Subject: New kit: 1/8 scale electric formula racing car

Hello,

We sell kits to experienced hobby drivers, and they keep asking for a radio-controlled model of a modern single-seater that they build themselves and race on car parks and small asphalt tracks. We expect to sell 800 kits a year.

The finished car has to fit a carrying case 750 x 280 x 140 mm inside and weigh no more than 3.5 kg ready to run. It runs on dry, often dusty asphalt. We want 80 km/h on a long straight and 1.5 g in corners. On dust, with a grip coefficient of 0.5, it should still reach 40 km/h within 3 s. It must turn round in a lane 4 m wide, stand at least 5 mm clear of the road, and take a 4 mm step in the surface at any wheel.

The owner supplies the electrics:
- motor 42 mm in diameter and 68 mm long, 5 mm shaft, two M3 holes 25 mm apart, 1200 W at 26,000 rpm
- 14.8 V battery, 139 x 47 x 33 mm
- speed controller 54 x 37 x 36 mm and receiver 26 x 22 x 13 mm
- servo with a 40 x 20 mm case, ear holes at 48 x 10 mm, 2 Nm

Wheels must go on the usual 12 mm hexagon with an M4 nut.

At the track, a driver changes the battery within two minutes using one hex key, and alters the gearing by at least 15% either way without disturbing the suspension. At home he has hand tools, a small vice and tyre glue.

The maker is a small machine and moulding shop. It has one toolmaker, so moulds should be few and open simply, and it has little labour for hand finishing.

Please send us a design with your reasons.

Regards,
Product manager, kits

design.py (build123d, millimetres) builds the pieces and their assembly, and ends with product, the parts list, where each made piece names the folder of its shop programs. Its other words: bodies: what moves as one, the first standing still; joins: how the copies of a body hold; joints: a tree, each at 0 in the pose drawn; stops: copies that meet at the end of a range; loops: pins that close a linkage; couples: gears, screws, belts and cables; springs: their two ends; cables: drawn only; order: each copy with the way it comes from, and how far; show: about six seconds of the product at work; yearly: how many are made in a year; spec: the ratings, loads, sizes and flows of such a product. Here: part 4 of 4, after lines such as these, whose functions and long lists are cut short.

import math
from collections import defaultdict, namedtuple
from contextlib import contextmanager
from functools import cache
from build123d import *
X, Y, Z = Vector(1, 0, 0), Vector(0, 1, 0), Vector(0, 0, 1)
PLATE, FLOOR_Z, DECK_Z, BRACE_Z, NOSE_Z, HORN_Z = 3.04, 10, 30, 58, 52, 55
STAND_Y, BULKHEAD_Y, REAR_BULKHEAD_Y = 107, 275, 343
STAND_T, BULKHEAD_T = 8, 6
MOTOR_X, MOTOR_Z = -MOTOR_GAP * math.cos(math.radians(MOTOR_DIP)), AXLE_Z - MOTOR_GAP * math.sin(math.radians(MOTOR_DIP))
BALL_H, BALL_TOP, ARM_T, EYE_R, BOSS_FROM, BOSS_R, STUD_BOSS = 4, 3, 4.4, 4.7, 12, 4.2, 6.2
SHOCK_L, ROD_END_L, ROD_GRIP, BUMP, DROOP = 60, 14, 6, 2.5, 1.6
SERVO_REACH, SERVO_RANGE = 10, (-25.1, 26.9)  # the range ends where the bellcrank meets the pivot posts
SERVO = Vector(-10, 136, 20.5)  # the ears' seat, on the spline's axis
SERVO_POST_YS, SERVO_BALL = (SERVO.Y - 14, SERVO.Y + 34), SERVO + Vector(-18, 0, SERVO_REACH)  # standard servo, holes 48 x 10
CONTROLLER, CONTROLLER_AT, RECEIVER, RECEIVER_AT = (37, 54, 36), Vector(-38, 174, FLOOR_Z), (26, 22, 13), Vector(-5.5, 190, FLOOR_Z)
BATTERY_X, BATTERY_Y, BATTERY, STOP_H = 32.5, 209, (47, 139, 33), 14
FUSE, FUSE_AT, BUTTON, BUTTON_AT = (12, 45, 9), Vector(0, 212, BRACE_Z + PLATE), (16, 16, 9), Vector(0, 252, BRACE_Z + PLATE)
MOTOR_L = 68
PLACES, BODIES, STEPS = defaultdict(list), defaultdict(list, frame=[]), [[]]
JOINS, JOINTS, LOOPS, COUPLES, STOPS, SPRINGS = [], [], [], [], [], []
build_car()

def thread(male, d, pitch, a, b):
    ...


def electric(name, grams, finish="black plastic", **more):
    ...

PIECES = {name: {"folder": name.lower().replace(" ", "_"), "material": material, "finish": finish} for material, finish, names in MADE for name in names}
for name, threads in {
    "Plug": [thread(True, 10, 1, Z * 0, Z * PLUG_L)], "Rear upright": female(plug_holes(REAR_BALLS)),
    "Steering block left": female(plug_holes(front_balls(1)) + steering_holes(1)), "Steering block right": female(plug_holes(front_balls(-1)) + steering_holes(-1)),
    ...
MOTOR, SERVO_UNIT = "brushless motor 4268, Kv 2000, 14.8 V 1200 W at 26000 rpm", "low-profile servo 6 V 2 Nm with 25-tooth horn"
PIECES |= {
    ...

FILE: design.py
    "Servo horn": electric(SERVO_UNIT, 4, threads=[thread(False, 3, 0.5, SERVO_BALL - SERVO + X * BALL_H, SERVO_BALL - SERVO + X * (BALL_H + 5))]),
    "Battery": electric("lithium polymer battery 4S 14.8 V 5000 mAh, hard case, 5 mm sockets and balance socket", 460),
    "Fuse": electric("MIDI fuse 100 A 32 V in an insulating sleeve", 12),
    "Speed controller": electric("brushless speed controller 4S 120 A with fan, 6 V supply and battery protection (low voltage, current, heat)", 90),
    "Power button": electric("sealed on/off push button switch 6 V for the speed controller", 4),
    "Receiver": electric("radio receiver 2.4 GHz 6 V", 8),

    "Battery strap": {"bought": "hook-and-loop strap 16 mm", "material": "fabric", "finish": "black fabric"},
}


def cable(d, colour, *route):
    """route: a point and the direction there, for each end and each place between."""
    return {"d": d, "finish": f"{colour} rubber", "through": [["frame", list(at), list(way)] for at, way in zip(route[::2], route[1::2])]}


CONTROLLER_TOP, RECEIVER_TOP, BATTERY_TOP = CONTROLLER_AT + Z * CONTROLLER[2], RECEIVER_AT + Z * RECEIVER[2], Vector(BATTERY_X, BATTERY_Y, FLOOR_Z + BATTERY[2])
MOTOR_TABS = Vector(MOTOR_X, BULKHEAD_Y - BULKHEAD_T / 2 - MOTOR_L + 6, MOTOR_Z + 21)
THREE_CORES = (("black", -1.5), ("red", 0), ("white", 1.5))

CABLES = [
    # The battery's leads cross the top brace, clear of the centre shaft
    cable(3.5, "red", BATTERY_TOP + Vector(-12, 42), Z, FUSE_AT + Vector(0, FUSE[1] / 2, FUSE[2] / 2), -Y),
    cable(3.5, "red", FUSE_AT + Vector(0, -FUSE[1] / 2, FUSE[2] / 2), -Y, CONTROLLER_TOP + Vector(13, 4), -Z),
    cable(3.5, "black", BATTERY_TOP + Vector(-12, -35), Z, (0, 172, FUSE_AT.Z + 2), -X, CONTROLLER_TOP + Vector(13, -3), -Z),
    *(cable(1.2, colour, BUTTON_AT + Vector(-BUTTON[0] / 2, y, 4), -X, CONTROLLER_TOP + Vector(15 + y, 12), -Z) for colour, y in THREE_CORES[:2]),
    *(cable(3.5, "black", CONTROLLER_TOP + Vector(x + 6, 20), Z, MOTOR_TABS + Vector(x, 0, -abs(x) / 8), -Z) for x in (-5, 0, 5)),
    *(cable(1.2, colour, CONTROLLER_AT + Vector(CONTROLLER[0] / 2, y + 20, 20), X, RECEIVER_TOP + Vector(-8, y + 6), -Z) for colour, y in THREE_CORES),
    *(cable(1.2, colour, RECEIVER_TOP + Vector(x - 8, -6), Z, SERVO + Vector(x - 4, 27, 10), -Z) for colour, x in THREE_CORES),
]

BUMPED = {j["name"]: -BUMP for j in JOINTS if j["type"] == "slide"}

product = {
    "name": "1/8 scale radio-controlled formula racing car",
    "yearly": 800,
    "pieces": PIECES,
    "bodies": dict(BODIES),
    "joins": JOINS,
    "joints": JOINTS,
    "stops": STOPS,
    "loops": LOOPS,
    "couples": COUPLES,
    "springs": SPRINGS,
    "cables": CABLES,
    "order": STEPS[0],
    "show": [{"move": {"servo": SERVO_RANGE[1]}, "seconds": 0.8}, {"move": {"servo": SERVO_RANGE[0]}, "seconds": 1.2}, {"move": {"servo": 0}, "seconds": 0.6},
             {"move": BUMPED, "seconds": 0.5}, {"move": dict.fromkeys(BUMPED, 0), "seconds": 0.5},
             {"move": {"motor": 1824}, "seconds": 2.4, "steady": True}],
    "spec": {"volts": 14.8, "watts": 1200, "size": [250, 660, 120]},
}
